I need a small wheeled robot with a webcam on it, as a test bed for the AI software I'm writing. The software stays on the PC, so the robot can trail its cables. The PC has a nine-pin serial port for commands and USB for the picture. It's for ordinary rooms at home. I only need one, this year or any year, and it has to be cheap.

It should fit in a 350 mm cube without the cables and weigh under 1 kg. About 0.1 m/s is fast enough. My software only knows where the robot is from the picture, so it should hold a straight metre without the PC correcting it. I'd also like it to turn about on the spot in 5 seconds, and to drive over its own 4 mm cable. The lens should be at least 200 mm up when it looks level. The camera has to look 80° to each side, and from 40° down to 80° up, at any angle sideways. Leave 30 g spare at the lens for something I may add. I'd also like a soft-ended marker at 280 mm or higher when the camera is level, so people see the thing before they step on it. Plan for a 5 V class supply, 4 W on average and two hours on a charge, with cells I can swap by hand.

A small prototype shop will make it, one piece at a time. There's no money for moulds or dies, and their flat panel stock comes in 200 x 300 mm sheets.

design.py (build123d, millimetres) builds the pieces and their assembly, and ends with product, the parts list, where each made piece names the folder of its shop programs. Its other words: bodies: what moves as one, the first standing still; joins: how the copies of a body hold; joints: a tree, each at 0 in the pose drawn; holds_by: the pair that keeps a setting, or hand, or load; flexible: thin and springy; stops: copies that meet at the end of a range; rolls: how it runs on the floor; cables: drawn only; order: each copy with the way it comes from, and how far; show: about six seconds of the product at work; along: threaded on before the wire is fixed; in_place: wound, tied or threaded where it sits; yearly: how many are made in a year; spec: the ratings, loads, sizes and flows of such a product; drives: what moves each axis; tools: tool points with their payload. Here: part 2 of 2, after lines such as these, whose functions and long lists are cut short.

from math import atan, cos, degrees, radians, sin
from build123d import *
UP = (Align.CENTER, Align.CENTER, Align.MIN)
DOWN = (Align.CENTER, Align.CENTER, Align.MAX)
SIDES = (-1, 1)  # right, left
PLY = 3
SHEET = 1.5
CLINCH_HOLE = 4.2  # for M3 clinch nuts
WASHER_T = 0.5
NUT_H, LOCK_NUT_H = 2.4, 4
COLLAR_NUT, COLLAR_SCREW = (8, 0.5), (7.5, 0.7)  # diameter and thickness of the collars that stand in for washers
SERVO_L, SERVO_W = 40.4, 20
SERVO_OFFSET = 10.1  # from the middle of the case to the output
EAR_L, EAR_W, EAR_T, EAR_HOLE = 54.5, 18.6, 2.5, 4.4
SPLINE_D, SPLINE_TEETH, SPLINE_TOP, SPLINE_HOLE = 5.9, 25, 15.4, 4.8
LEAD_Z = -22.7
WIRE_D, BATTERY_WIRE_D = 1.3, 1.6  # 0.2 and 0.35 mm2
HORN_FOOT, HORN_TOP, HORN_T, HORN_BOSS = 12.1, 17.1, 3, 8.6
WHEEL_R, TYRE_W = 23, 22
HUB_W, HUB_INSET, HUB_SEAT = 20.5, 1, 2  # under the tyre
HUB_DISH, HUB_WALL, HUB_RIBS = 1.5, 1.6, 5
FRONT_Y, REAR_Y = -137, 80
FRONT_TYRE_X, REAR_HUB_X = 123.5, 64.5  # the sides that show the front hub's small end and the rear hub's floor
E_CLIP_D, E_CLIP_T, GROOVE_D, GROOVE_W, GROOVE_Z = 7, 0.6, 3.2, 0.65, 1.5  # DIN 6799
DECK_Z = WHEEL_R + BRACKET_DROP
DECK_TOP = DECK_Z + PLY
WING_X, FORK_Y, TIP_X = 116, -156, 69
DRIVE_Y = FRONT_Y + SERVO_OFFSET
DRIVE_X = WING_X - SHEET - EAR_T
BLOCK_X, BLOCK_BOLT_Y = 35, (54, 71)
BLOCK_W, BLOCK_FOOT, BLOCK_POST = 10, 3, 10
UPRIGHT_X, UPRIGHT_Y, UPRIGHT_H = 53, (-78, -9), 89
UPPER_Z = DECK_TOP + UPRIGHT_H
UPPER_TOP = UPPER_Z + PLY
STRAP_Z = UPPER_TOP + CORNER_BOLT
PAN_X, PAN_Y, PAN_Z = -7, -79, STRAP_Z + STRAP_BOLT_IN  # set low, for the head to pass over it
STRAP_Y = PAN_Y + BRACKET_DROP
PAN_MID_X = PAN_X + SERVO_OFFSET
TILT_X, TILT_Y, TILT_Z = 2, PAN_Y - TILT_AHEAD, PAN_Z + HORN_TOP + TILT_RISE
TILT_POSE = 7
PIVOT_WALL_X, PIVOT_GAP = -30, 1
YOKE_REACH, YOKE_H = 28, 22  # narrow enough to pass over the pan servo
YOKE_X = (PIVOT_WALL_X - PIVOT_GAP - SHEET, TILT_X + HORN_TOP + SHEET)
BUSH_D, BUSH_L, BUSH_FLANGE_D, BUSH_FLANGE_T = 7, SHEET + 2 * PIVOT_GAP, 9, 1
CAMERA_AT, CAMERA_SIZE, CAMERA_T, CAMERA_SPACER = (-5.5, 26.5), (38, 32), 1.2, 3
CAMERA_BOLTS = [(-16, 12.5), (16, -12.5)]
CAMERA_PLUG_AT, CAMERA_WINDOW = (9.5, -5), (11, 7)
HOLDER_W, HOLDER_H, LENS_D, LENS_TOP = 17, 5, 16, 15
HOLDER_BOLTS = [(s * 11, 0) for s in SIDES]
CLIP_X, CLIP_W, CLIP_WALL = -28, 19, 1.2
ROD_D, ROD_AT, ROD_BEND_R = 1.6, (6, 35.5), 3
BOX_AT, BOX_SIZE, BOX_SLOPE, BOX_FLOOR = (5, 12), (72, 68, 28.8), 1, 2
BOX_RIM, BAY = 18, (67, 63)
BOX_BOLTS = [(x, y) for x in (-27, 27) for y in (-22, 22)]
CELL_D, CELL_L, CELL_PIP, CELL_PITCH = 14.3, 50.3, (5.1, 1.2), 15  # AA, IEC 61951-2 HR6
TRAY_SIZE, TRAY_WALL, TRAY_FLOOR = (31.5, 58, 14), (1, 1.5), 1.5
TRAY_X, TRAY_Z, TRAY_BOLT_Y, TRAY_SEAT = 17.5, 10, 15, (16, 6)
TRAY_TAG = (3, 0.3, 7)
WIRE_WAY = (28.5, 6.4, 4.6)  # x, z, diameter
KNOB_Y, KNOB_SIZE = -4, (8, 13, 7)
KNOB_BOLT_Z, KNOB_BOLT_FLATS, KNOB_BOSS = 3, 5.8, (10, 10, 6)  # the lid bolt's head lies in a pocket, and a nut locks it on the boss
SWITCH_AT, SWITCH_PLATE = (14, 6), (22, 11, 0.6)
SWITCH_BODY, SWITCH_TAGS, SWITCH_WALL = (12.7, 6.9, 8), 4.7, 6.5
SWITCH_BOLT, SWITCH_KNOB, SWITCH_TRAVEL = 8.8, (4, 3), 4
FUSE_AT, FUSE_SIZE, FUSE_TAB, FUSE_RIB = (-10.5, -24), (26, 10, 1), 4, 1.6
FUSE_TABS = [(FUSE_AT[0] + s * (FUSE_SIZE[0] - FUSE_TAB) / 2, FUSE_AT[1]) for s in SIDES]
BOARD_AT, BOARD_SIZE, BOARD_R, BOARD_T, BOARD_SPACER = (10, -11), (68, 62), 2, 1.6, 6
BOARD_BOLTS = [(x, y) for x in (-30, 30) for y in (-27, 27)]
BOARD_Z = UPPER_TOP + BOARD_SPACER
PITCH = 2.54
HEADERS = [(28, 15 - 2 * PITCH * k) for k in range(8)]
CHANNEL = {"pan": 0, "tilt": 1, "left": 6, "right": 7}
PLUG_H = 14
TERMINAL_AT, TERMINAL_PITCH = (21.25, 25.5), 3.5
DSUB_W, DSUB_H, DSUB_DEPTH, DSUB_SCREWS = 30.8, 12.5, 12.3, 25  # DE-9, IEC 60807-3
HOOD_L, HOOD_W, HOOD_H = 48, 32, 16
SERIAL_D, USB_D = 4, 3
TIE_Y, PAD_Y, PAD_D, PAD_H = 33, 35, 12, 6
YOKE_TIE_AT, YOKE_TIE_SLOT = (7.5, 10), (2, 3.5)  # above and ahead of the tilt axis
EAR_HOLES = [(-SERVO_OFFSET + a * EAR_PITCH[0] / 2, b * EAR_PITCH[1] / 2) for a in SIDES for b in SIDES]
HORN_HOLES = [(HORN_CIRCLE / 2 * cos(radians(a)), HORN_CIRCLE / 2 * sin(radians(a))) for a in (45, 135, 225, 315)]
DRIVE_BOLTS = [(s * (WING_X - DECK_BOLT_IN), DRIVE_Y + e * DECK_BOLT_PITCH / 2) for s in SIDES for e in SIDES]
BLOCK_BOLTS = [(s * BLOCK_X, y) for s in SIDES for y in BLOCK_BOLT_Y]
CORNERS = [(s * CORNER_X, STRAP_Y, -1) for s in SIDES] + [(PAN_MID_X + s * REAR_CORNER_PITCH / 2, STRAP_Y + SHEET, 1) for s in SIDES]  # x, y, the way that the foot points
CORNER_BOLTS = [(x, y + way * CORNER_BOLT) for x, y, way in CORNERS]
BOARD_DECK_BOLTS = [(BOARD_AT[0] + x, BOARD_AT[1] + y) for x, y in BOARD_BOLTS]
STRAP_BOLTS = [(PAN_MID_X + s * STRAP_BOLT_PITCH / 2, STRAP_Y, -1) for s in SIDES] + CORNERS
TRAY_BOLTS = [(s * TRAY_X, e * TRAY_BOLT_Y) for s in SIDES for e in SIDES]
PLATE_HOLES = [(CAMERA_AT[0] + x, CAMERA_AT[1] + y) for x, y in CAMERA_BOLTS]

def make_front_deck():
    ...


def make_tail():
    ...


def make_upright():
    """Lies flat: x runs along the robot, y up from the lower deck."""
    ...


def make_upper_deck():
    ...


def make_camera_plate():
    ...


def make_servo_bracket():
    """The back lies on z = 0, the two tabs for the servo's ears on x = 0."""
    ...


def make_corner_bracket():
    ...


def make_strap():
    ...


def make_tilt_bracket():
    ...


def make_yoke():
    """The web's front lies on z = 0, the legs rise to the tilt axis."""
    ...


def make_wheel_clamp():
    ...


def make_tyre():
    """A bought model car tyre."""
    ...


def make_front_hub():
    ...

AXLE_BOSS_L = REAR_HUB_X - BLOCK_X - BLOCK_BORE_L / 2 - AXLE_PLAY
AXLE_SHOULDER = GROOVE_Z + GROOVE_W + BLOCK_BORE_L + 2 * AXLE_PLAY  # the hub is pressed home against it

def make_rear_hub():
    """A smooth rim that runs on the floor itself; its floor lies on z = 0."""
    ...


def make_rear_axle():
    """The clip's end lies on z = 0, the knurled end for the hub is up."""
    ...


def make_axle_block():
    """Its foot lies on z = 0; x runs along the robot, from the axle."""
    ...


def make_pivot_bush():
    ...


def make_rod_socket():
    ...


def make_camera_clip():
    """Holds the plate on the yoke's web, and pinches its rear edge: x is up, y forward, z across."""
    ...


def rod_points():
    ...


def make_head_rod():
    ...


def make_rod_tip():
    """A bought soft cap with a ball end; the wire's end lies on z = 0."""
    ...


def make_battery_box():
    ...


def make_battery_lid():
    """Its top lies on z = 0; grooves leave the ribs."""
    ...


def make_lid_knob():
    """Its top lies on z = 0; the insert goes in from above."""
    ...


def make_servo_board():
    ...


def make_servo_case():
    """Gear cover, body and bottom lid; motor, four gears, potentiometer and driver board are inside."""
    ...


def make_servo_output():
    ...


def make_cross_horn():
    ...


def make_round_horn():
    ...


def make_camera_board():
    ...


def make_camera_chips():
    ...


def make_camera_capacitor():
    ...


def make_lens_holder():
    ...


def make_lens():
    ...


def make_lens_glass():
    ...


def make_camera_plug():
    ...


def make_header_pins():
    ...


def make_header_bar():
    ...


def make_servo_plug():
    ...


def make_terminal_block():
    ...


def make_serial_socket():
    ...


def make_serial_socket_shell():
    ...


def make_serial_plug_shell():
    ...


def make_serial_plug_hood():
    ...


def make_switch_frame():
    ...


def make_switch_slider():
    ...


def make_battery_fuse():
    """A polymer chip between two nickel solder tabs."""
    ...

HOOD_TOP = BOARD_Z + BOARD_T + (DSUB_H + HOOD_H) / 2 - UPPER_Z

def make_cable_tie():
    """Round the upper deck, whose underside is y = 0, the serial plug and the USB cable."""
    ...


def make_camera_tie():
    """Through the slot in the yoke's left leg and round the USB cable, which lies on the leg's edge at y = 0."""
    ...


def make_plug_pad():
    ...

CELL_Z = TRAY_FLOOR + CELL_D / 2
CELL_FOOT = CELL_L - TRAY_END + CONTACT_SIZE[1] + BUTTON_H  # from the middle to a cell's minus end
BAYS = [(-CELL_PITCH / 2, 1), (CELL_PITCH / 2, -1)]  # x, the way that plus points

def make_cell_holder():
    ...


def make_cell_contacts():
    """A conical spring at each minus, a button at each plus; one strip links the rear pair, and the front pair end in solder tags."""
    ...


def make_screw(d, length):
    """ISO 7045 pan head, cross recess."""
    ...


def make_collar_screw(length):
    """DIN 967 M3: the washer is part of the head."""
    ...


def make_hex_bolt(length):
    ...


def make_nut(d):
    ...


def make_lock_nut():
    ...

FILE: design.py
def make_collar_nut():
    with BuildPart() as nut:
        Cylinder(COLLAR_NUT[0] / 2, COLLAR_NUT[1], align=UP)
        with Locations((0, 0, COLLAR_NUT[1])):
            add(make_lock_nut())
        Hole(1.5)
    return nut.part


def make_e_clip():
    with BuildPart() as clip:
        with BuildSketch():
            Circle(E_CLIP_D / 2)
            Circle(GROOVE_D / 2, mode=Mode.SUBTRACT)
            Rectangle(E_CLIP_D, GROOVE_D - 0.5, align=(Align.MIN, Align.CENTER), mode=Mode.SUBTRACT)
        extrude(amount=E_CLIP_T)
    return clip.part


def make_ring(outside, bore, high, align=UP):
    with BuildPart() as ring:
        Cylinder(outside / 2, high, align=align)
        Hole(bore / 2)
    return ring.part


def make_clinch_nut():
    with BuildPart() as nut:
        Cylinder(3.15, 1.5, align=UP)
        Cylinder(CLINCH_HOLE / 2, 0.9, align=DOWN)
        Hole(1.5)
    return nut.part


def make_cell():
    with BuildPart() as cell:
        Cylinder(CELL_D / 2, CELL_L - CELL_PIP[1], align=UP)
        Cylinder(CELL_PIP[0] / 2, CELL_L, align=UP)
    return cell.part


# Places

def frame(at, z, x):
    return Location(Plane(at, x, z))


FLIP = Rot(180, 0, 0)
DRIVE_SERVOS = [frame((s * DRIVE_X, FRONT_Y, WHEEL_R), (s, 0, 0), (0, -1, 0)) for s in SIDES]
PAN_SERVO = frame((PAN_X, PAN_Y, PAN_Z), (0, 0, 1), (-1, 0, 0))
TILT_SERVO = frame((TILT_X, TILT_Y, TILT_Z), (1, 0, 0), (0, -1, 0))
HEAD_OUTPUTS = [PAN_SERVO, TILT_SERVO * Rot(0, 0, -TILT_POSE)]
FRONT_TYRES = [servo * Pos(0, 0, FRONT_TYRE_X - DRIVE_X) for servo in DRIVE_SERVOS]
REAR_HUBS = [frame((s * REAR_HUB_X, REAR_Y, WHEEL_R), (-s, 0, 0), (0, 1, 0)) for s in SIDES]
AXLES = [place * Pos(0, 0, AXLE_BOSS_L + AXLE_SHOULDER) * FLIP for place in REAR_HUBS]
CLAMP_Z = HUB_INSET + HUB_W - HUB_DISH
FACE = Pos(0, TILT_Y, TILT_Z) * Rot(90 - TILT_POSE, 0, 0) * Pos(0, 0, YOKE_REACH)
CAMERA = FACE * Pos(*CAMERA_AT, PLY + CAMERA_SPACER)
ROD = FACE * frame((*ROD_AT, PLY + BUSH_FLANGE_T), (1, 0, 0), (0, 0, -1))
ROD_TIP = ROD * frame(rod_points()[-1], rod_points()[-1] - rod_points()[-2], (0, 0, 1))
PIVOT = frame((PIVOT_WALL_X, TILT_Y, TILT_Z), (-1, 0, 0), (0, 1, 0))
BOX = Pos(*BOX_AT, DECK_TOP)
SWITCH = BOX * Location(Plane.XZ.offset(BOX_SIZE[1] / 2)) * Pos(*SWITCH_AT)
KNOB = BOX * Pos(0, KNOB_Y, BOX_SIZE[2])
TRAYS = [BOX * Pos(s * TRAY_X, 0, TRAY_Z) for s in SIDES]
BOARD = Pos(*BOARD_AT, BOARD_Z + BOARD_T)
DSUB = BOARD * Pos(0, BOARD_SIZE[1] / 2)
TIE = Pos(BOARD_AT[0], TIE_Y, UPPER_Z) * Location(Plane.XZ)
CAMERA_TIE = FACE * Pos(YOKE_X[1] - SHEET / 2, YOKE_H / 2, YOKE_TIE_AT[1] - YOKE_REACH)
# Where each screw's head bears
DRIVE_EARS = [servo * Pos(*p) * FLIP for servo in DRIVE_SERVOS for p in EAR_HOLES]
HEAD_EARS = [servo * Pos(*p, EAR_T) for servo in (PAN_SERVO, TILT_SERVO) for p in EAR_HOLES]
STRAP_SEATS = [frame((x, y + way * SHEET, STRAP_Z), (0, way, 0), (1, 0, 0)) for x, y, way in STRAP_BOLTS]


def under(seat, grip):
    """The place of a nut, so far below its screw's head."""
    return seat * Pos(0, 0, -grip) * FLIP


# Cables

def spot(place, x=0, y=0, z=0):
    return (place * Pos(x, y, z)).position


def cable(d, finish, points, first=None, last=None, bodies=()):
    """A smooth run through points; those past the end of bodies lie on the chassis."""
    points = [Vector(p) for p in points]
    steps = [(b - a).normalized() for a, b in zip(points, points[1:])]
    ways = [Vector(first or steps[0]), *[(a + b).normalized() for a, b in zip(steps, steps[1:])], Vector(last or steps[-1])]
    bodies = [*bodies, *["chassis"] * len(points)]
    return {"d": d, "finish": finish, "through": [[body, list(p), list(w)] for body, p, w in zip(bodies, points, ways)]}


def servo_lead(servo, points, joint, bodies=()):
    """Three wires side by side, from the servo's outlet to its plug, twisted as far as the plug needs."""
    start, out = spot(servo, SERVO_L / 2 - SERVO_OFFSET - 1, 0, LEAD_Z), Plane(servo).x_dir
    end = spot(BOARD, *HEADERS[CHANNEL[joint]], PITCH + PLUG_H)
    middle = cable(WIRE_D, "", [start, *points, end], out, (0, 0, -1), bodies)["through"]
    across = [Plane(servo).y_dir]
    for _, _, way in middle[1:]:
        across.append((across[-1] - Vector(way) * across[-1].dot(Vector(way))).normalized())
    twist = across[-1].get_signed_angle(Vector(1, 0, 0), Vector(0, 0, -1))
    across = [a.rotate(Axis((0, 0, 0), way), twist * k / (len(middle) - 1)) for k, (a, (_, _, way)) in enumerate(zip(across, middle))]
    return [{"d": WIRE_D, "finish": colour, "through": [[body, list(Vector(p) + a * k * WIRE_D), way] for (body, p, way), a in zip(middle, across)]}
            for k, colour in ((-1, "#f0a030 plastic"), (0, "#d02a1c plastic"), (1, "#40241a plastic"))]


if __name__ == "__main__":
    servo_case, servo_output, tyre, servo_bracket = make_servo_case(), make_servo_output(), make_tyre(), make_servo_bracket()
    m3x6, m3x8, m3x12, m3x16, m3x22 = (make_screw(3, length) for length in (6, 8, 12, 16, 22))
    ear_screw, horn_screw, tapping_screw = make_collar_screw(6), make_screw(2.2, 4.5), make_screw(2.2, 6.5)
    clinch_nut, collar_nut, lock_nut = make_clinch_nut(), make_collar_nut(), make_lock_nut()
    corner_bracket, cell_holder, cell_contacts = make_corner_bracket(), make_cell_holder(), make_cell_contacts()
    upright, header_bar, header_pins, cell = make_upright(), make_header_bar(), make_header_pins(), make_cell()
    assembly = Compound(children=[
        Pos(0, 0, DECK_Z) * make_front_deck(),  # Front deck-1
        Pos(0, 0, DECK_Z) * make_tail(),  # Tail-1
        *[frame((s * UPRIGHT_X - PLY / 2, 0, DECK_TOP), (1, 0, 0), (0, 1, 0)) * upright for s in SIDES],  # Upright
        Pos(0, 0, UPPER_Z) * make_upper_deck(),  # Upper deck-1

        *[frame((s * WING_X, DRIVE_Y, DECK_Z), (0, 0, -1), (-s, 0, 0)) * servo_bracket for s in SIDES],  # Servo bracket
        *[Pos(*p, DECK_TOP) * m3x8 for p in DRIVE_BOLTS],  # Deck screw
        *[under(Pos(*p, DECK_TOP), PLY + SHEET) * clinch_nut for p in DRIVE_BOLTS],  # Deck nut
        *[servo * servo_case for servo in DRIVE_SERVOS],  # Drive servo case
        *[servo * servo_output for servo in DRIVE_SERVOS],  # Drive servo output
        *[ear * ear_screw for ear in DRIVE_EARS + HEAD_EARS],  # Ear screw
        *[under(ear, EAR_T + SHEET) * clinch_nut for ear in DRIVE_EARS + HEAD_EARS],  # Ear nut
        *[servo * make_cross_horn() for servo in DRIVE_SERVOS],  # Cross horn
        *[place * Pos(0, 0, HUB_INSET) * make_front_hub() for place in FRONT_TYRES],  # Front hub
        *[place * tyre for place in FRONT_TYRES],  # Tyre
        *[place * Pos(0, 0, CLAMP_Z) * Rot(0, 0, 30) * make_wheel_clamp() for place in FRONT_TYRES],  # Wheel clamp
        *[place * Pos(0, 0, CLAMP_Z + SHEET) * make_ring(7, 3.2, WASHER_T) for place in FRONT_TYRES],  # Wheel spring washer
        *[place * Pos(0, 0, CLAMP_Z + SHEET + WASHER_T) * m3x22 for place in FRONT_TYRES],  # Wheel screw

        *[frame((s * BLOCK_X, REAR_Y, DECK_Z), (0, 0, -1), (0, 1, 0)) * make_axle_block() for s in SIDES],  # Axle block
        *[Pos(*p, DECK_TOP) * m3x12 for p in BLOCK_BOLTS],  # Block screw
        *[under(Pos(*p, DECK_TOP), PLY + BLOCK_FOOT) * lock_nut for p in BLOCK_BOLTS],  # Block nut
        *[place * make_rear_axle() for place in AXLES],  # Rear axle
        *[place * Pos(0, 0, GROOVE_Z + GROOVE_W - E_CLIP_T) * Rot(0, 0, 180) * make_e_clip() for place in AXLES],  # Axle clip
        *[place * make_rear_hub() for place in REAR_HUBS],  # Rear hub

        BOX * make_battery_box(),  # Battery box-1
        *[BOX * Pos(*p, BOX_FLOOR) * m3x12 for p in BOX_BOLTS],  # Box screw
        *[under(BOX * Pos(*p), PLY) * collar_nut for p in BOX_BOLTS],  # Box nut
        *[tray * cell_holder for tray in TRAYS],  # Cell holder
        *[tray * cell_contacts for tray in TRAYS],  # Cell contacts
        *[BOX * Pos(*p, TRAY_Z + TRAY_FLOOR) * tapping_screw for p in TRAY_BOLTS],  # Cell holder screw
        *[tray * frame((x, -way * CELL_FOOT, CELL_Z), (0, way, 0), (1, 0, 0)) * cell for tray in TRAYS for x, way in BAYS],  # Cell
        BOX * Pos(0, 0, BOX_SIZE[2]) * Rot(0, 180, 0) * make_battery_lid(),  # Battery lid-1
        BOX * Pos(0, KNOB_Y, KNOB_BOLT_Z) * FLIP * make_hex_bolt(30),  # Lid bolt-1
        BOX * Pos(0, KNOB_Y, KNOB_BOSS[2]) * make_nut(3),  # Lid bolt nut-1
        KNOB * Pos(0, 0, KNOB_SIZE[2]) * FLIP * make_lid_knob(),  # Lid knob-1
        KNOB * FLIP * make_ring(4, 3, 4, DOWN),  # Knob insert-1
        SWITCH * make_switch_frame(),  # Power switch frame-1
        SWITCH * Pos(SWITCH_TRAVEL / 2, 0, 0) * make_switch_slider(),  # Power switch slider-1
        *[SWITCH * Pos(s * SWITCH_BOLT, 0, SWITCH_PLATE[2]) * tapping_screw for s in SIDES],  # Switch screw
        BOX * Pos(*FUSE_AT, BOX_FLOOR + FUSE_RIB) * make_battery_fuse(),  # Battery fuse-1

        Pos(*BOARD_AT, BOARD_Z) * make_servo_board(),  # Servo board-1
        *[Pos(*p, UPPER_TOP) * make_ring(6, 3.2, BOARD_SPACER) for p in BOARD_DECK_BOLTS],  # Board spacer
        *[BOARD * Pos(*p) * m3x16 for p in BOARD_BOLTS],  # Board screw
        *[under(Pos(*p, UPPER_Z), 0) * collar_nut for p in BOARD_DECK_BOLTS],  # Board nut
        *[BOARD * Pos(*p) * header_bar for p in HEADERS],  # Header bar
        *[BOARD * Pos(*p) * header_pins for p in HEADERS],  # Header pins
        *[BOARD * Pos(*HEADERS[k]) * make_servo_plug() for k in CHANNEL.values()],  # Servo plug
        BOARD * Pos(*TERMINAL_AT) * make_terminal_block(),  # Terminal block-1
        DSUB * make_serial_socket(),  # Serial socket-1
        DSUB * make_serial_socket_shell(),  # Serial socket shell-1
        DSUB * make_serial_plug_shell(),  # Serial plug shell-1
        DSUB * make_serial_plug_hood(),  # Serial plug hood-1
        Pos(BOARD_AT[0], PAD_Y, UPPER_TOP) * FLIP * make_plug_pad(),  # Plug pad-1
        TIE * make_cable_tie(),  # Cable tie-1

        *[frame((x, y, UPPER_TOP), (0, 0, 1), (0, way, 0)) * corner_bracket for x, y, way in CORNERS],  # Corner bracket
        *[Pos(*p, UPPER_TOP + SHEET) * m3x12 for p in CORNER_BOLTS],  # Corner screw
        *[under(Pos(*p, UPPER_Z), 0) * collar_nut for p in CORNER_BOLTS],  # Corner nut
        frame((0, STRAP_Y + SHEET, STRAP_Z), (0, -1, 0), (1, 0, 0)) * make_strap(),  # Strap-1
        *[seat * m3x6 for seat in STRAP_SEATS],  # Strap screw
        *[under(seat, 2 * SHEET) * clinch_nut for seat in STRAP_SEATS],  # Strap nut
        frame((PAN_MID_X, STRAP_Y, PAN_Z), (0, -1, 0), (0, 0, -1)) * servo_bracket,  # Servo bracket-3
        *[servo * servo_case for servo in (PAN_SERVO, TILT_SERVO)],  # Head servo case
        *[place * servo_output for place in HEAD_OUTPUTS],  # Head servo output
        *[place * make_round_horn() for place in HEAD_OUTPUTS],  # Round horn
        *[place * Pos(0, 0, HORN_TOP) * m3x6 for place in HEAD_OUTPUTS],  # Spline screw
        *[place * Pos(*p, HORN_TOP + SHEET) * horn_screw for place in HEAD_OUTPUTS for p in HORN_HOLES],  # Horn screw
        Pos(PAN_X, PAN_Y, PAN_Z + HORN_TOP) * make_tilt_bracket(),  # Tilt bracket-1
        under(PIVOT, SHEET) * clinch_nut,  # Pivot nut-1
        PIVOT * Pos(0, 0, BUSH_L) * FLIP * make_pivot_bush(),  # Pivot bush-1
        PIVOT * Pos(0, 0, BUSH_L + BUSH_FLANGE_T) * m3x8,  # Pivot screw-1
        FACE * FLIP * make_yoke(),  # Yoke-1
        CAMERA_TIE * make_camera_tie(),  # Camera tie-1

        FACE * make_camera_plate(),  # Camera plate-1
        FACE * frame((CLIP_X, 0, 0), (1, 0, 0), (0, 1, 0)) * make_camera_clip(),  # Camera clip-1
        FACE * Pos(*ROD_AT, PLY) * FLIP * make_rod_socket(),  # Rod socket-1
        ROD * make_head_rod(),  # Head rod-1
        ROD_TIP * make_rod_tip(),  # Rod tip-1
        CAMERA * make_camera_board(),  # Camera board-1
        CAMERA * make_camera_chips(),  # Camera chips-1
        CAMERA * make_camera_capacitor(),  # Camera capacitor-1
        CAMERA * make_lens_holder(),  # Lens holder-1
        *[under(CAMERA * Pos(*p), 0) * tapping_screw for p in HOLDER_BOLTS],  # Holder screw
        CAMERA * make_lens(),  # Lens-1
        CAMERA * make_lens_glass(),  # Lens glass-1
        CAMERA * make_camera_plug(),  # Camera plug-1
        *[FACE * Pos(*p, PLY) * make_ring(4, 2.2, CAMERA_SPACER) for p in PLATE_HOLES],  # Camera spacer
        *[CAMERA * Pos(*p, CAMERA_T) * make_screw(2, 10) for p in CAMERA_BOLTS],  # Camera screw
        *[under(FACE * Pos(*p), 0) * make_nut(2) for p in PLATE_HOLES],  # Camera nut
    ])


def copies(name, *numbers):
    return [f"{name}-{k}" for k in numbers]


def put(names, way, travel=30):
    return {"put": names, "from": list(way), "travel": travel}


def made(material, finish, folder):
    return {"folder": folder, "material": material, "finish": finish}


def bought(name, material, finish, grams, **more):
    return {"bought": name, "material": material, "finish": finish, "grams": grams, **more}


FOUR, EIGHT = range(1, 5), range(1, 9)
ABOVE, BELOW, FRONT, REAR, LEFT, RIGHT = (0, 0, 1), (0, 0, -1), (0, -1, 0), (0, 1, 0), (1, 0, 0), (-1, 0, 0)
AHEAD, TIP_WAY = Plane(FACE).z_dir, Plane(ROD_TIP).z_dir
UNDER_DECK = [[0, 0, 30], [0, 140, 0]]  # up from the battery box, and out at the rear
BIRCH, BLACK, YELLOW = "#e3c8a2 plywood", "black plastic", "#f0bc14 plastic"
DRIVE_SERVO = "hobby servo standard 40 g, turns on and on, nylon gears, 0.54 N m, 50 rpm at 5 V"
HEAD_SERVO = "hobby servo standard 40 g, 180 deg with potentiometer, nylon gears, 0.54 N m, 0.20 s per 60 deg at 5 V"
WEBCAM = "USB webcam board 38 x 32 with M12 lens, 5 V 0.15 A"
SLIDE_SWITCH = "panel slide switch SPDT, 12.7 x 6.9, 4 mm travel, silver contacts, 6 A at 28 V DC"
CELL_HOLDER = "battery holder 2 x AA, 58 x 31.5 x 14, coil springs, keyed plus contacts, solder tags"
HEADER, SOCKET, SERIAL_LEAD = "servo header, 3 gold pins at 2.54 mm, 3 A", "D-sub socket DE-9, right angle, for boards", "serial lead with moulded DE-9 plug"
SPLINE_THREAD = [{"male": False, "d": 3, "pitch": 0.5, "from": [0, 0, SPLINE_TOP], "to": [0, 0, SPLINE_TOP - SPLINE_HOLE]}]
EAR_SCREW_THREAD = [{"male": True, "d": 3, "pitch": 0.5, "from": [0, 0, 0], "to": [0, 0, -6]}]
COLLAR_NUT_THREAD = [{"male": False, "d": 3, "pitch": 0.5, "from": [0, 0, 0], "to": [0, 0, COLLAR_NUT[1] + LOCK_NUT_H]}]
LENS_THREAD = {"d": 12, "pitch": 0.5, "from": [0, 0, CAMERA_T + HOLDER_H + 4], "to": [0, 0, CAMERA_T + 4]}
SERVO_RATING = {"rated": 0.18, "peak": 0.54, "speed": 300, "brake": False}
WEBCAM_COPIES = ["Camera board-1", "Camera chips-1", "Camera capacitor-1", "Lens holder-1", "Lens-1", "Lens glass-1", "Camera plug-1"]


def four(name, k):
    """The k-th set of four."""
    return copies(name, *range(4 * k - 3, 4 * k + 1))


def front_wheel_steps(k, out):
    inward = tuple(-v for v in out)
    return [{"group": f"drive {k}", "steps": [
                {"put": [f"Servo bracket-{k}"]}, put(copies("Deck nut", 2 * k - 1, 2 * k), BELOW, 10), put(four("Ear nut", k), out),
                put([f"Drive servo case-{k}", f"Drive servo output-{k}"], inward), put(four("Ear screw", k), inward)]},
            put([f"@drive {k}"], BELOW), put(copies("Deck screw", 2 * k - 1, 2 * k), ABOVE), put([f"Cross horn-{k}"], out),
            {"group": f"front wheel {k}", "steps": [{"put": [f"Front hub-{k}"]}, put([f"Tyre-{k}"], inward)]}, put([f"@front wheel {k}"], out),
            {"group": f"wheel screw {k}", "steps": [{"put": [f"Wheel screw-{k}"]}, put([f"Wheel spring washer-{k}"], inward), put([f"Wheel clamp-{k}"], inward)]}, put([f"@wheel screw {k}"], out)]


def rear_wheel_steps(k, out):
    inward = tuple(-v for v in out)
    return [{"group": f"rear wheel {k}", "steps": [{"put": [f"Rear hub-{k}"]}, put([f"Rear axle-{k}"], inward)]},
            put([f"@rear wheel {k}"], out), put([f"Axle clip-{k}"], REAR, 10)]


def battery_wire(colour, start, lane, pole):
    """From under the holders, through the box's wire way and up behind the upper deck to one pole of the terminal block."""
    x, z = WIRE_WAY[0], WIRE_WAY[1] + lane * (BATTERY_WIRE_D / 2 + 0.05)
    end = spot(BOARD, TERMINAL_AT[0] + pole * TERMINAL_PITCH / 2, TERMINAL_AT[1] + 2, 3)
    rise = [(34 + lane, 60, 58), (33 + 2 * lane, 62, 100), (end.X + 2, 69 + 4 * lane, 134), (end.X + 1, 57, 153), (end.X, 34, 146)]
    inside = [spot(BOX, *p, z) for p in ((22, -20), (x - 1.5, -18), (x, -12), (x, 12), (x, BAY[1] / 2 - 3), (x, BOX_SIZE[1] / 2 + 3))]
    return cable(BATTERY_WIRE_D, colour, [*start, *inside, *rise, end], last=FRONT)


TAG_Y = -BOX_SIZE[1] / 2 + SWITCH_BODY[2] + 3
TRAY_SPOT = [spot(tray, x, -TRAY_SIZE[1] / 2 - TRAY_TAG[1] - BATTERY_WIRE_D / 2, CELL_Z - 3) for tray in TRAYS for x, _ in BAYS]
FUSE_SPOT = [spot(BOX, *p, BOX_FLOOR + FUSE_RIB + 0.2 + BATTERY_WIRE_D / 2) for p in FUSE_TABS]
USB_ON_HEAD = [spot(CAMERA, *CAMERA_PLUG_AT, -CAMERA_SPACER - PLY), *[spot(CAMERA_TIE, 0, USB_D / 2, z) for z in (2, -5)]]
USB_ON_PLUG = [spot(TIE, (HOOD_W - USB_D) / 2, HOOD_TOP + USB_D / 2, z) for z in (7, 0, -7)]

product = {
    "name": "Willy 1 wheeled camera robot",
    "yearly": 1,
    "pieces": {
        "Front deck": made("plywood", BIRCH, "front_deck"),
        "Tail": made("plywood", BIRCH, "tail"),
        "Upright": made("plywood", BIRCH, "upright"),
        "Upper deck": made("plywood", BIRCH, "upper_deck"),
        "Camera plate": made("plywood", BIRCH, "camera_plate"),
        "Servo bracket": made("aluminium 5052-H32", "black paint", "servo_bracket"),
        "Tilt bracket": made("aluminium 5052-H32", "black paint", "tilt_bracket"),
        "Yoke": made("aluminium 5052-H32", "black paint", "yoke"),
        "Corner bracket": made("steel DC01", "zinc steel", "corner_bracket"),
        "Strap": made("steel DC01", "zinc steel", "strap"),
        "Wheel clamp": made("stainless steel 304", "stainless steel", "wheel_clamp"),
        "Front hub": made("ABS", YELLOW, "front_hub"),
        "Rear hub": made("ABS", YELLOW, "rear_hub"),
        "Rear axle": made("stainless steel 303", "stainless steel", "rear_axle"),
        "Axle block": made("PETG", BLACK, "axle_block"),
        "Pivot bush": made("stainless steel 303", "stainless steel", "pivot_bush"),
        "Camera clip": {**made("PETG", "#e0382c plastic", "camera_clip"), "flexible": True},
        "Rod socket": made("aluminium 6061-T6", "aluminium", "rod_socket"),
        "Head rod": made("stainless spring steel 301", "stainless steel", "head_rod"),
        "Battery box": made("PETG", BLACK, "battery_box"),
        "Battery lid": made("PETG", BLACK, "battery_lid"),
        "Lid knob": made("ABS", YELLOW, "lid_knob"),
        "Servo board": made("FR4", "#1c6b45 plastic", "servo_board"),

        "Drive servo case": bought(DRIVE_SERVO, "pa6, glass-filled", BLACK, 38.8),
        "Drive servo output": bought(DRIVE_SERVO, "brass", "brass", 1.2, threads=SPLINE_THREAD),
        "Head servo case": bought(HEAD_SERVO, "pa6, glass-filled", BLACK, 38.8),
        "Head servo output": bought(HEAD_SERVO, "brass", "brass", 1.2, threads=SPLINE_THREAD),
        "Tyre": bought("model car tyre 46 x 22, treaded, for bead seats of 30 and 35", "rubber NR", "black rubber", 11),
        "Rod tip": bought("aerial tip with 5 mm ball, soft, for 1.6 mm wire", "silicone", "white rubber", 0.15),
        "Cross horn": bought("cross horn 25 mm for a 25-tooth spline", "pa6", "white plastic", 0.9),
        "Round horn": bought("round horn 21 mm for a 25-tooth spline", "pa6", "white plastic", 1.2),
        "Camera board": bought(WEBCAM, "FR4", "#22905a plastic", 3.5),
        "Camera chips": bought(WEBCAM, "ceramic and tin", "tin", 0.8),
        "Camera capacitor": bought(WEBCAM, "epoxy", BLACK, 0.1),
        "Lens holder": bought(WEBCAM, "PC", BLACK, 1.5, threads=[{"male": False, **LENS_THREAD}]),
        "Lens": bought(WEBCAM, "PC", BLACK, 1.7, threads=[{"male": True, **LENS_THREAD}]),
        "Lens glass": bought(WEBCAM, "glass", "clear", 0.3),
        "Camera plug": bought(WEBCAM, "pa6", "white plastic", 0.3),
        "Header bar": bought(HEADER, "pbt", BLACK, 0.06),
        "Header pins": bought(HEADER, "brass", "gold", 0.12),
        "Servo plug": bought("servo plug, 3 contacts at 2.54 mm, 3 A", "pbt", BLACK, 0.5),
        "Terminal block": bought("terminal block, 2 poles, pcb 3.5 mm, 1.5 mm2, 10 A", "pa6", "#4fb487 plastic", 1.2),
        "Serial socket": bought(SOCKET, "pbt", BLACK, 5),
        "Serial socket shell": bought(SOCKET, "steel", "nickel", 4),
        "Serial plug shell": bought(SERIAL_LEAD, "steel", "nickel", 3),
        "Serial plug hood": bought(SERIAL_LEAD, "pvc", BLACK, 16),
        "Power switch frame": bought(SLIDE_SWITCH, "steel", "nickel", 2.5),
        "Power switch slider": bought(SLIDE_SWITCH, "pa6", BLACK, 0.2),
        "Battery fuse": bought("resettable PTC strap fuse for cell packs, 4.5 A hold, 20 V", "nickel", "nickel", 0.6),
        "Cell holder": bought(CELL_HOLDER, "pp", BLACK, 5),
        "Cell contacts": bought(CELL_HOLDER, "spring steel, nickel plated", "nickel", 1.8, flexible=True),
        "Cell": bought("rechargeable battery cell AA, NiMH, 1.2 V 2.4 Ah", "nickel-plated steel", BLACK, 30),
        "Cable tie": bought("cable tie 2.5 x 160, nylon, 80 N", "pa66", BLACK, 0.4, flexible=True),
        "Camera tie": bought("miniature cable tie 2.5 wide, natural nylon, trimmed", "pa66", "natural white nylon", 0.15),
        "Plug pad": bought("self-adhesive rubber foot 12 x 6", "rubber", "black rubber", 0.7),
        "Board spacer": bought("round spacer M3 x 6, bore 3.2, outside 6, brass", "brass", "brass", 1),
        "Camera spacer": bought("round spacer M2 x 3, bore 2.2, outside 4, nylon", "pa6", "natural white nylon", 0.03),
        **{name: {"bought": "ISO7045 M3x8"} for name in ("Deck screw", "Pivot screw")},
        **{name: {"bought": "CLINCH M3"} for name in ("Deck nut", "Ear nut", "Strap nut", "Pivot nut")},
        **{name: bought("flange nut M3 with nylon insert, zinc plated", "steel", "zinc steel", 0.6, threads=COLLAR_NUT_THREAD) for name in ("Box nut", "Board nut", "Corner nut")},
        "Block nut": {"bought": "ISO10511 M3"},
        "Ear screw": bought("pan head screw with collar DIN 967 M3x6, cross recess", "steel", "blackened steel", 0.9, threads=EAR_SCREW_THREAD),
        **{name: {"bought": "ISO7045 M3x6"} for name in ("Spline screw", "Strap screw")},
        **{name: {"bought": "ISO7045 M3x12"} for name in ("Box screw", "Block screw", "Corner screw")},
        "Board screw": {"bought": "ISO7045 M3x16"},
        "Wheel screw": {"bought": "ISO7045 M3x22"},
        "Camera screw": {"bought": "ISO7045 M2x10"},
        "Camera nut": {"bought": "ISO4032 M2"},
        "Horn screw": {"bought": "TAPPING 2.2x4.5"},
        **{name: {"bought": "TAPPING 2.2x6.5"} for name in ("Holder screw", "Switch screw", "Cell holder screw")},
        "Axle clip": {"bought": "DIN6799 3.2"},
        "Wheel spring washer": {"bought": "DIN137 M3"},
        "Lid bolt": {"bought": "ISO4017 M3x30"},
        "Lid bolt nut": {"bought": "ISO4032 M3"},
        "Knob insert": {"bought": "INSERT M3x4"},
    },
    "bodies": {
        "chassis": ["Front deck-1"],
        **{f"{side} wheel": [f"{name}-{k}" for name in ("Drive servo output", "Cross horn", "Front hub", "Tyre", "Wheel clamp", "Wheel spring washer", "Wheel screw")] for k, side in ((1, "right"), (2, "left"))},
        **{f"{side} rear wheel": [f"Rear axle-{k}", f"Axle clip-{k}", f"Rear hub-{k}"] for k, side in ((1, "right"), (2, "left"))},
        "pan stage": ["Head servo output-1", "Round horn-1", "Spline screw-1", *copies("Horn screw", *FOUR), "Tilt bracket-1", "Head servo case-2", "Pivot nut-1", "Pivot bush-1", "Pivot screw-1",
                      *four("Ear screw", 4), *four("Ear nut", 4)],
        "camera head": ["Head servo output-2", "Round horn-2", "Spline screw-2", *copies("Horn screw", 5, 6, 7, 8), "Yoke-1", "Camera tie-1", "Camera plate-1", "Camera clip-1", "Rod socket-1", "Head rod-1", "Rod tip-1",
                        *WEBCAM_COPIES, *[c for name in ("Holder screw", "Camera spacer", "Camera screw", "Camera nut") for c in copies(name, 1, 2)]],
        "switch slider": ["Power switch slider-1"],
    },
    "joins": [
        ["Tail-1", "Front deck-1", "glue"],
        *[[upright, deck, "glue"] for upright in copies("Upright", 1, 2) for deck in ("Front deck-1", "Upper deck-1")],
        # A tyre is stretched over its hub's barrel and grips the two bead seats
        *[[f"Tyre-{k}", f"Front hub-{k}", "press"] for k in (1, 2)],
        *[[f"Rear hub-{k}", f"Rear axle-{k}", "press"] for k in (1, 2)],  # on the knurl, home against the shoulder
        ["Knob insert-1", "Lid knob-1", "press"],  # set with a hot iron
        *[[nut, bracket, "press"] for k, bracket in enumerate([*copies("Servo bracket", 1, 2, 3), "Tilt bracket-1"], 1) for nut in four("Ear nut", k)],
        *[[f"Deck nut-{k}", f"Servo bracket-{(k + 1) // 2}", "press"] for k in FOUR],
        *[[nut, "Strap-1", "press"] for nut in copies("Strap nut", *range(1, 7))],
        ["Pivot nut-1", "Tilt bracket-1", "press"],
        ["Camera clip-1", "Camera plate-1", "clamp"],
        ["Camera clip-1", "Yoke-1", "snap"],
        ["Camera plate-1", "Yoke-1", "glue"],
        ["Rod socket-1", "Camera plate-1", "glue"],
        ["Head rod-1", "Rod socket-1", "glue"],
        ["Rod tip-1", "Head rod-1", "press"],
        ["Battery fuse-1", "Battery box-1", "glue"],
        ["Plug pad-1", "Upper deck-1", "glue"],
        ["Cable tie-1", "Upper deck-1", "tie"],
        ["Camera tie-1", "Yoke-1", "tie"],
        # The webcam comes built: a ring keeps the glass in its barrel, and the plug sits in a socket that is soldered on
        ["Lens glass-1", "Lens-1", "press"],
        *[[part, "Camera board-1", "solder"] for part in ("Camera chips-1", "Camera capacitor-1", "Camera plug-1")],
        *[[part, "Servo board-1", "solder"] for part in (*copies("Header pins", *EIGHT), "Terminal block-1", "Serial socket-1")],
        # Plugs come off by hand: sprung contacts grip the header pins, and two thumb screws hold the serial plug
        *[[f"Servo plug-{n + 1}", f"Header pins-{k + 1}", "press"] for n, k in enumerate(CHANNEL.values())],
        ["Serial plug shell-1", "Serial socket shell-1", "press"],
    ],
    "joints": [
        *[{"name": f"{side} wheel", "type": "hinge", "on": "chassis", "moves": f"{side} wheel", "at": [s * DRIVE_X, FRONT_Y, WHEEL_R], "axis": [1, 0, 0]} for s, side in ((-1, "right"), (1, "left"))],
        *[{"name": f"{side} rear wheel", "type": "hinge", "on": "chassis", "moves": f"{side} rear wheel", "at": [s * BLOCK_X, REAR_Y, WHEEL_R], "axis": [1, 0, 0]} for s, side in ((-1, "right"), (1, "left"))],
        {"name": "pan", "type": "hinge", "on": "chassis", "moves": "pan stage", "at": [PAN_X, PAN_Y, PAN_Z + HORN_TOP], "axis": [0, 0, 1], "range": [-90, 90]},
        # From 45 deg down to straight up, at any angle of pan
        {"name": "tilt", "type": "hinge", "on": "pan stage", "moves": "camera head", "at": [PAN_X, TILT_Y, TILT_Z], "axis": [-1, 0, 0], "range": [-45 - TILT_POSE, 90 - TILT_POSE]},
        # Drawn on. The detent and both stops are inside the switch
        {"name": "power", "type": "slide", "on": "chassis", "moves": "switch slider", "at": list(spot(SWITCH)), "axis": [1, 0, 0], "range": [-SWITCH_TRAVEL, 0],
         "holds_by": ["Power switch frame-1", "Power switch slider-1"]},
    ],
    "stops": [{"joint": "power", "at": at, "between": ["Power switch slider-1", "Power switch frame-1"]} for at in (-SWITCH_TRAVEL, 0)],
    "drives": [{"joint": joint, "by": [f"{kind} servo case-{k}", f"{kind} servo output-{k}"], **SERVO_RATING}
               for joint, kind, k in (("right wheel", "Drive", 1), ("left wheel", "Drive", 2), ("pan", "Head", 1), ("tilt", "Head", 2))],
    "tools": [{"on": "Lens-1", "at": list(spot(CAMERA, z=CAMERA_T + LENS_TOP)), "payload_kg": 0.03}],  # a reserve: the head carries only its webcam, which is drawn
    # It steers by its front wheels' speeds. The rear wheels turn apart but don't swivel, so their smooth rims slide sideways in turns
    "rolls": {"along": [0, -1, 0], "wheels": [["right wheel", "Tyre-1"], ["left wheel", "Tyre-2"], ["right rear wheel", "Rear hub-1"], ["left rear wheel", "Rear hub-2"]]},

    # Rails
    #   5 V, 4 A at most: four NiMH AA cells (5.4 V charged, 11.5 Wh) > 6 A power switch (the only stop) > red wire > terminal block > the board's 4 A fuse
    #        > a MOSFET that blocks a reversed supply > eight servo headers, and back by the black wire and the 4.5 A battery fuse
    #        Cells, contacts, fuses and wires have 0.3 ohm: four stalled servos draw 3 A from charged cells, and leave 3.8 V on nearly spent ones (4.6 V)
    #   3.3 V, 20 mA: from the 5 V rail by a diode, a 1000 uF store and a regulator on the servo board, for its controller; it holds down to 3.6 V on the rail
    #   5 V, 0.15 A: from the PC by the grey USB cable, for the webcam alone
    # Drives: each servo has its own driver and takes 1 A at most, at stall, by a three-wire lead (brown ground, red supply, orange pulse)
    #   pan on channel 1, tilt on 2 (each with its potentiometer inside), left wheel on 7, right wheel on 8; there are no brakes
    # Commands: from the PC by the black serial cable and the DE-9 socket; the controller's firmware is no part of this design
    # The USB cable hangs in a slack loop between its two ties. Both tether cables run on to the PC, which is left out
    "cables": [
        *servo_lead(DRIVE_SERVOS[0], [(-88, -155, 23.5), (-83, -163, 32), (-79, -161, 48), (-72, -146, 71), (-69.5, -114, 103), (-68, -92, 135), (-55, -69, 158), (-16, -48, 167), (20, -38, 172), (34, -33, 168)], "right"),
        *servo_lead(DRIVE_SERVOS[1], [(90.5, -155, 21), (98, -163, 17), (106, -166, 25), (100, -162, 45), (86, -147, 73), (67, -122, 107), (53, -94, 136), (44, -66, 164), (39.5, -42, 175), (38, -30, 169)], "left"),
        *servo_lead(PAN_SERVO, [(-23, -79, 149.5), (-27.5, -78, 143), (-24, -74, 136.5), (-19.5, -67, 135.5), (-19.5, -60, 135.5), (-20, -52, 140), (-23, -43, 148), (-25, -26, 155), (-19, 4, 158), (-19, 24, 162), (0, 31, 167),
                                (22, 20, 171), (35, 7, 168)], "pan"),
        *servo_lead(TILT_SERVO, [(-20.7, -113, 212), (-20.5, -116.5, 218), (-19, -111, 224.5), (-14, -92, 226), (-8, -68, 223), (-3, -48, 202), (4, -36, 180), (22, -18, 174), (35, -4, 169)], "tilt", ["pan stage"] * 6),
        cable(BATTERY_WIRE_D, "red plastic", [TRAY_SPOT[1], TRAY_SPOT[2]]),
        cable(BATTERY_WIRE_D, "red plastic", [TRAY_SPOT[3], spot(BOX, 28, -30.4, 9.5), spot(BOX, 27.5, -27, 7), spot(BOX, 23.5, TAG_Y - 1, 6.5), spot(BOX, SWITCH_AT[0] + SWITCH_TAGS + 0.3, TAG_Y - 1, SWITCH_AT[1])], first=BELOW),
        battery_wire("red plastic", [spot(BOX, SWITCH_AT[0], TAG_Y, SWITCH_AT[1] + 0.5), spot(BOX, 17, -20.5, 7.2)], 1, 1),
        cable(BATTERY_WIRE_D, BLACK, [TRAY_SPOT[0], spot(BOX, -24.5, -30, 9.5), spot(BOX, -22.5, -27.5, 5.5), FUSE_SPOT[0]], first=BELOW),
        battery_wire(BLACK, [FUSE_SPOT[1], spot(BOX, 5, -21.5, 4.5), spot(BOX, 12, -20, 4.5)], -1, -1),
        cable(SERIAL_D, "black rubber", [spot(DSUB, 0, HOOD_L, DSUB_H / 2), (5, 84, 145), (-10, 94, 135), (-26, 91, 120), (-50, 80, 84), (-80, 69, 65), (-105, 61, 63), (-122, 56, 41), (-134, 48, 20), (-129, 56, 4.5),
                                  (-113, 72, 5), (-116, 88, 13), (-131, 94, 18), (-148, 95, 9), (-170, 102, 2.5), (-205, 113, 2.5)], first=REAR),
        cable(USB_D, "#c9cbc4 plastic", [*USB_ON_HEAD, (29, -88, 220), (56, -62, 188), (74, -34, 170), (68, -6, 166), (44, 4, 163), (28, 13, 159), *USB_ON_PLUG, (24, 62, 154), (16, 78, 134), (-4, 80, 120), (-24, 82, 110),
                                         (-42, 93, 94), (-65, 95, 69), (-78, 81, 49), (-85, 62, 32), (-106, 62, 16), (-128, 68, 8), (-144, 78, 3), (-170, 94, 2), (-205, 106, 2)], first=-AHEAD, bodies=["camera head"] * 3),
    ],
    # Holders, switch and fuse get their soldered wires as they go into the box; screws that end in a plain or clinch nut get thread lock
    "order": [
        {"put": ["Front deck-1"]}, put(["Tail-1"], ABOVE),
        *front_wheel_steps(1, RIGHT), *front_wheel_steps(2, LEFT),
        put(copies("Axle block", 1, 2), BELOW), put(copies("Block screw", *FOUR), ABOVE), put(copies("Block nut", *FOUR), BELOW),
        *rear_wheel_steps(1, RIGHT), *rear_wheel_steps(2, LEFT),
        {"group": "battery box", "steps": [
            {"put": ["Battery box-1"]}, put(["Lid bolt-1"], BELOW, 35), put(["Lid bolt nut-1"], ABOVE),
            put(["Power switch frame-1", "Power switch slider-1"], FRONT), put(copies("Switch screw", 1, 2), FRONT), put(["Battery fuse-1"], ABOVE)]},
        put(["@battery box"], ABOVE), put(copies("Box screw", *FOUR), ABOVE), put(copies("Box nut", *FOUR), BELOW, 10),
        *[put([f"Cell holder-{k}", f"Cell contacts-{k}"], ABOVE) for k in (1, 2)], put(copies("Cell holder screw", *FOUR), ABOVE),
        put(copies("Upright", 1, 2), ABOVE),
        {"group": "upper deck", "steps": [
            {"put": ["Upper deck-1"]},
            {"group": "pan stand", "steps": [  # built with the strap lying flat
                {"put": ["Strap-1"]}, put(copies("Strap nut", *FOUR), REAR), put(copies("Strap nut", 5, 6), FRONT),
                put(copies("Corner bracket", 3, 4), REAR), put(copies("Strap screw", 5, 6), REAR),
                {"group": "pan bracket", "steps": [{"put": ["Servo bracket-3"]}, put(four("Ear nut", 3), BELOW, 10)]},
                put(["@pan bracket"], FRONT), put(copies("Corner bracket", 1, 2), FRONT), put(copies("Strap screw", *FOUR), FRONT)]},
            put(["@pan stand"], ABOVE), put(copies("Corner screw", *FOUR), ABOVE), put(copies("Corner nut", *FOUR), BELOW),
            put(["Head servo case-1", "Head servo output-1"], FRONT, 40), put(four("Ear screw", 3), ABOVE),  # the servo slides in with its ears over the tabs and its lead under them
            {"group": "board", "steps": [
                {"put": ["Servo board-1"]}, *[put([f"Header bar-{k}", f"Header pins-{k}"], ABOVE) for k in EIGHT], put(["Terminal block-1"], ABOVE), put(["Serial socket-1", "Serial socket shell-1"], ABOVE)]},
            put(copies("Board spacer", *FOUR), ABOVE), put(["@board"], ABOVE), put(copies("Board screw", *FOUR), ABOVE), put(copies("Board nut", *FOUR), BELOW), put(["Plug pad-1"], ABOVE)]},
        put(["@upper deck"], ABOVE, 40),
        put(["Round horn-1"], ABOVE), put(["Spline screw-1"], ABOVE),
        {"group": "tilt bracket", "steps": [{"put": ["Tilt bracket-1"]}, put(["Pivot nut-1"], LEFT, 10), put(four("Ear nut", 4), RIGHT, 10)]},
        put(["@tilt bracket"], ABOVE), put(copies("Horn screw", *FOUR), ABOVE),
        put(["Head servo case-2", "Head servo output-2"], ABOVE), put(four("Ear screw", 4), LEFT),
        put(["Round horn-2"], LEFT), put(["Yoke-1"], AHEAD, 50), put(["Spline screw-2"], LEFT), put(copies("Horn screw", 5, 6, 7, 8), LEFT), put(["Pivot bush-1"], RIGHT), put(["Pivot screw-1"], RIGHT),
        {"group": "camera plate", "steps": [
            {"put": ["Camera plate-1"]}, put(["Camera clip-1"], AHEAD), put(["Rod socket-1"], AHEAD), put(["Head rod-1"], -AHEAD, 15), put(["Rod tip-1"], TIP_WAY, 15)]},
        {"group": "webcam", "steps": [  # built lens down: the spacers and the plate drop over the two screws
            {"put": WEBCAM_COPIES}, put(copies("Holder screw", 1, 2), -AHEAD),  # these screws come fitted
            put(copies("Camera screw", 1, 2), AHEAD), put(copies("Camera spacer", 1, 2), -AHEAD), put(["@camera plate"], -AHEAD), put(copies("Camera nut", 1, 2), -AHEAD, 6)]},
        put(["@webcam"], AHEAD), {"put": ["Camera tie-1"], "in_place": "tied"},
        put(copies("Servo plug", *FOUR), ABOVE), put(["Serial plug shell-1", "Serial plug hood-1"], REAR), {"put": ["Cable tie-1"], "in_place": "tied"},
        {"put": copies("Cell", *FOUR), "path": UNDER_DECK}, {"put": ["Battery lid-1"], "path": UNDER_DECK},
        {"group": "knob", "steps": [{"put": ["Lid knob-1"]}, put(["Knob insert-1"], BELOW)]}, {"put": ["@knob"], "path": UNDER_DECK},
    ],
    "show": [
        {"move": {"roll": 160}, "seconds": 1.5},
        {"move": {"pan": 70, "tilt": -45}, "seconds": 1},
        {"move": {"pan": -60, "tilt": 10}, "seconds": 1.5},
        {"move": {"pan": 0, "tilt": 45}, "seconds": 0.8},
        {"move": {"roll": 0, "tilt": 0}, "seconds": 1.5},
    ],
    "spec": {"grams": 800, "volts": 5, "watts": 4, "run_hours": 2},
}
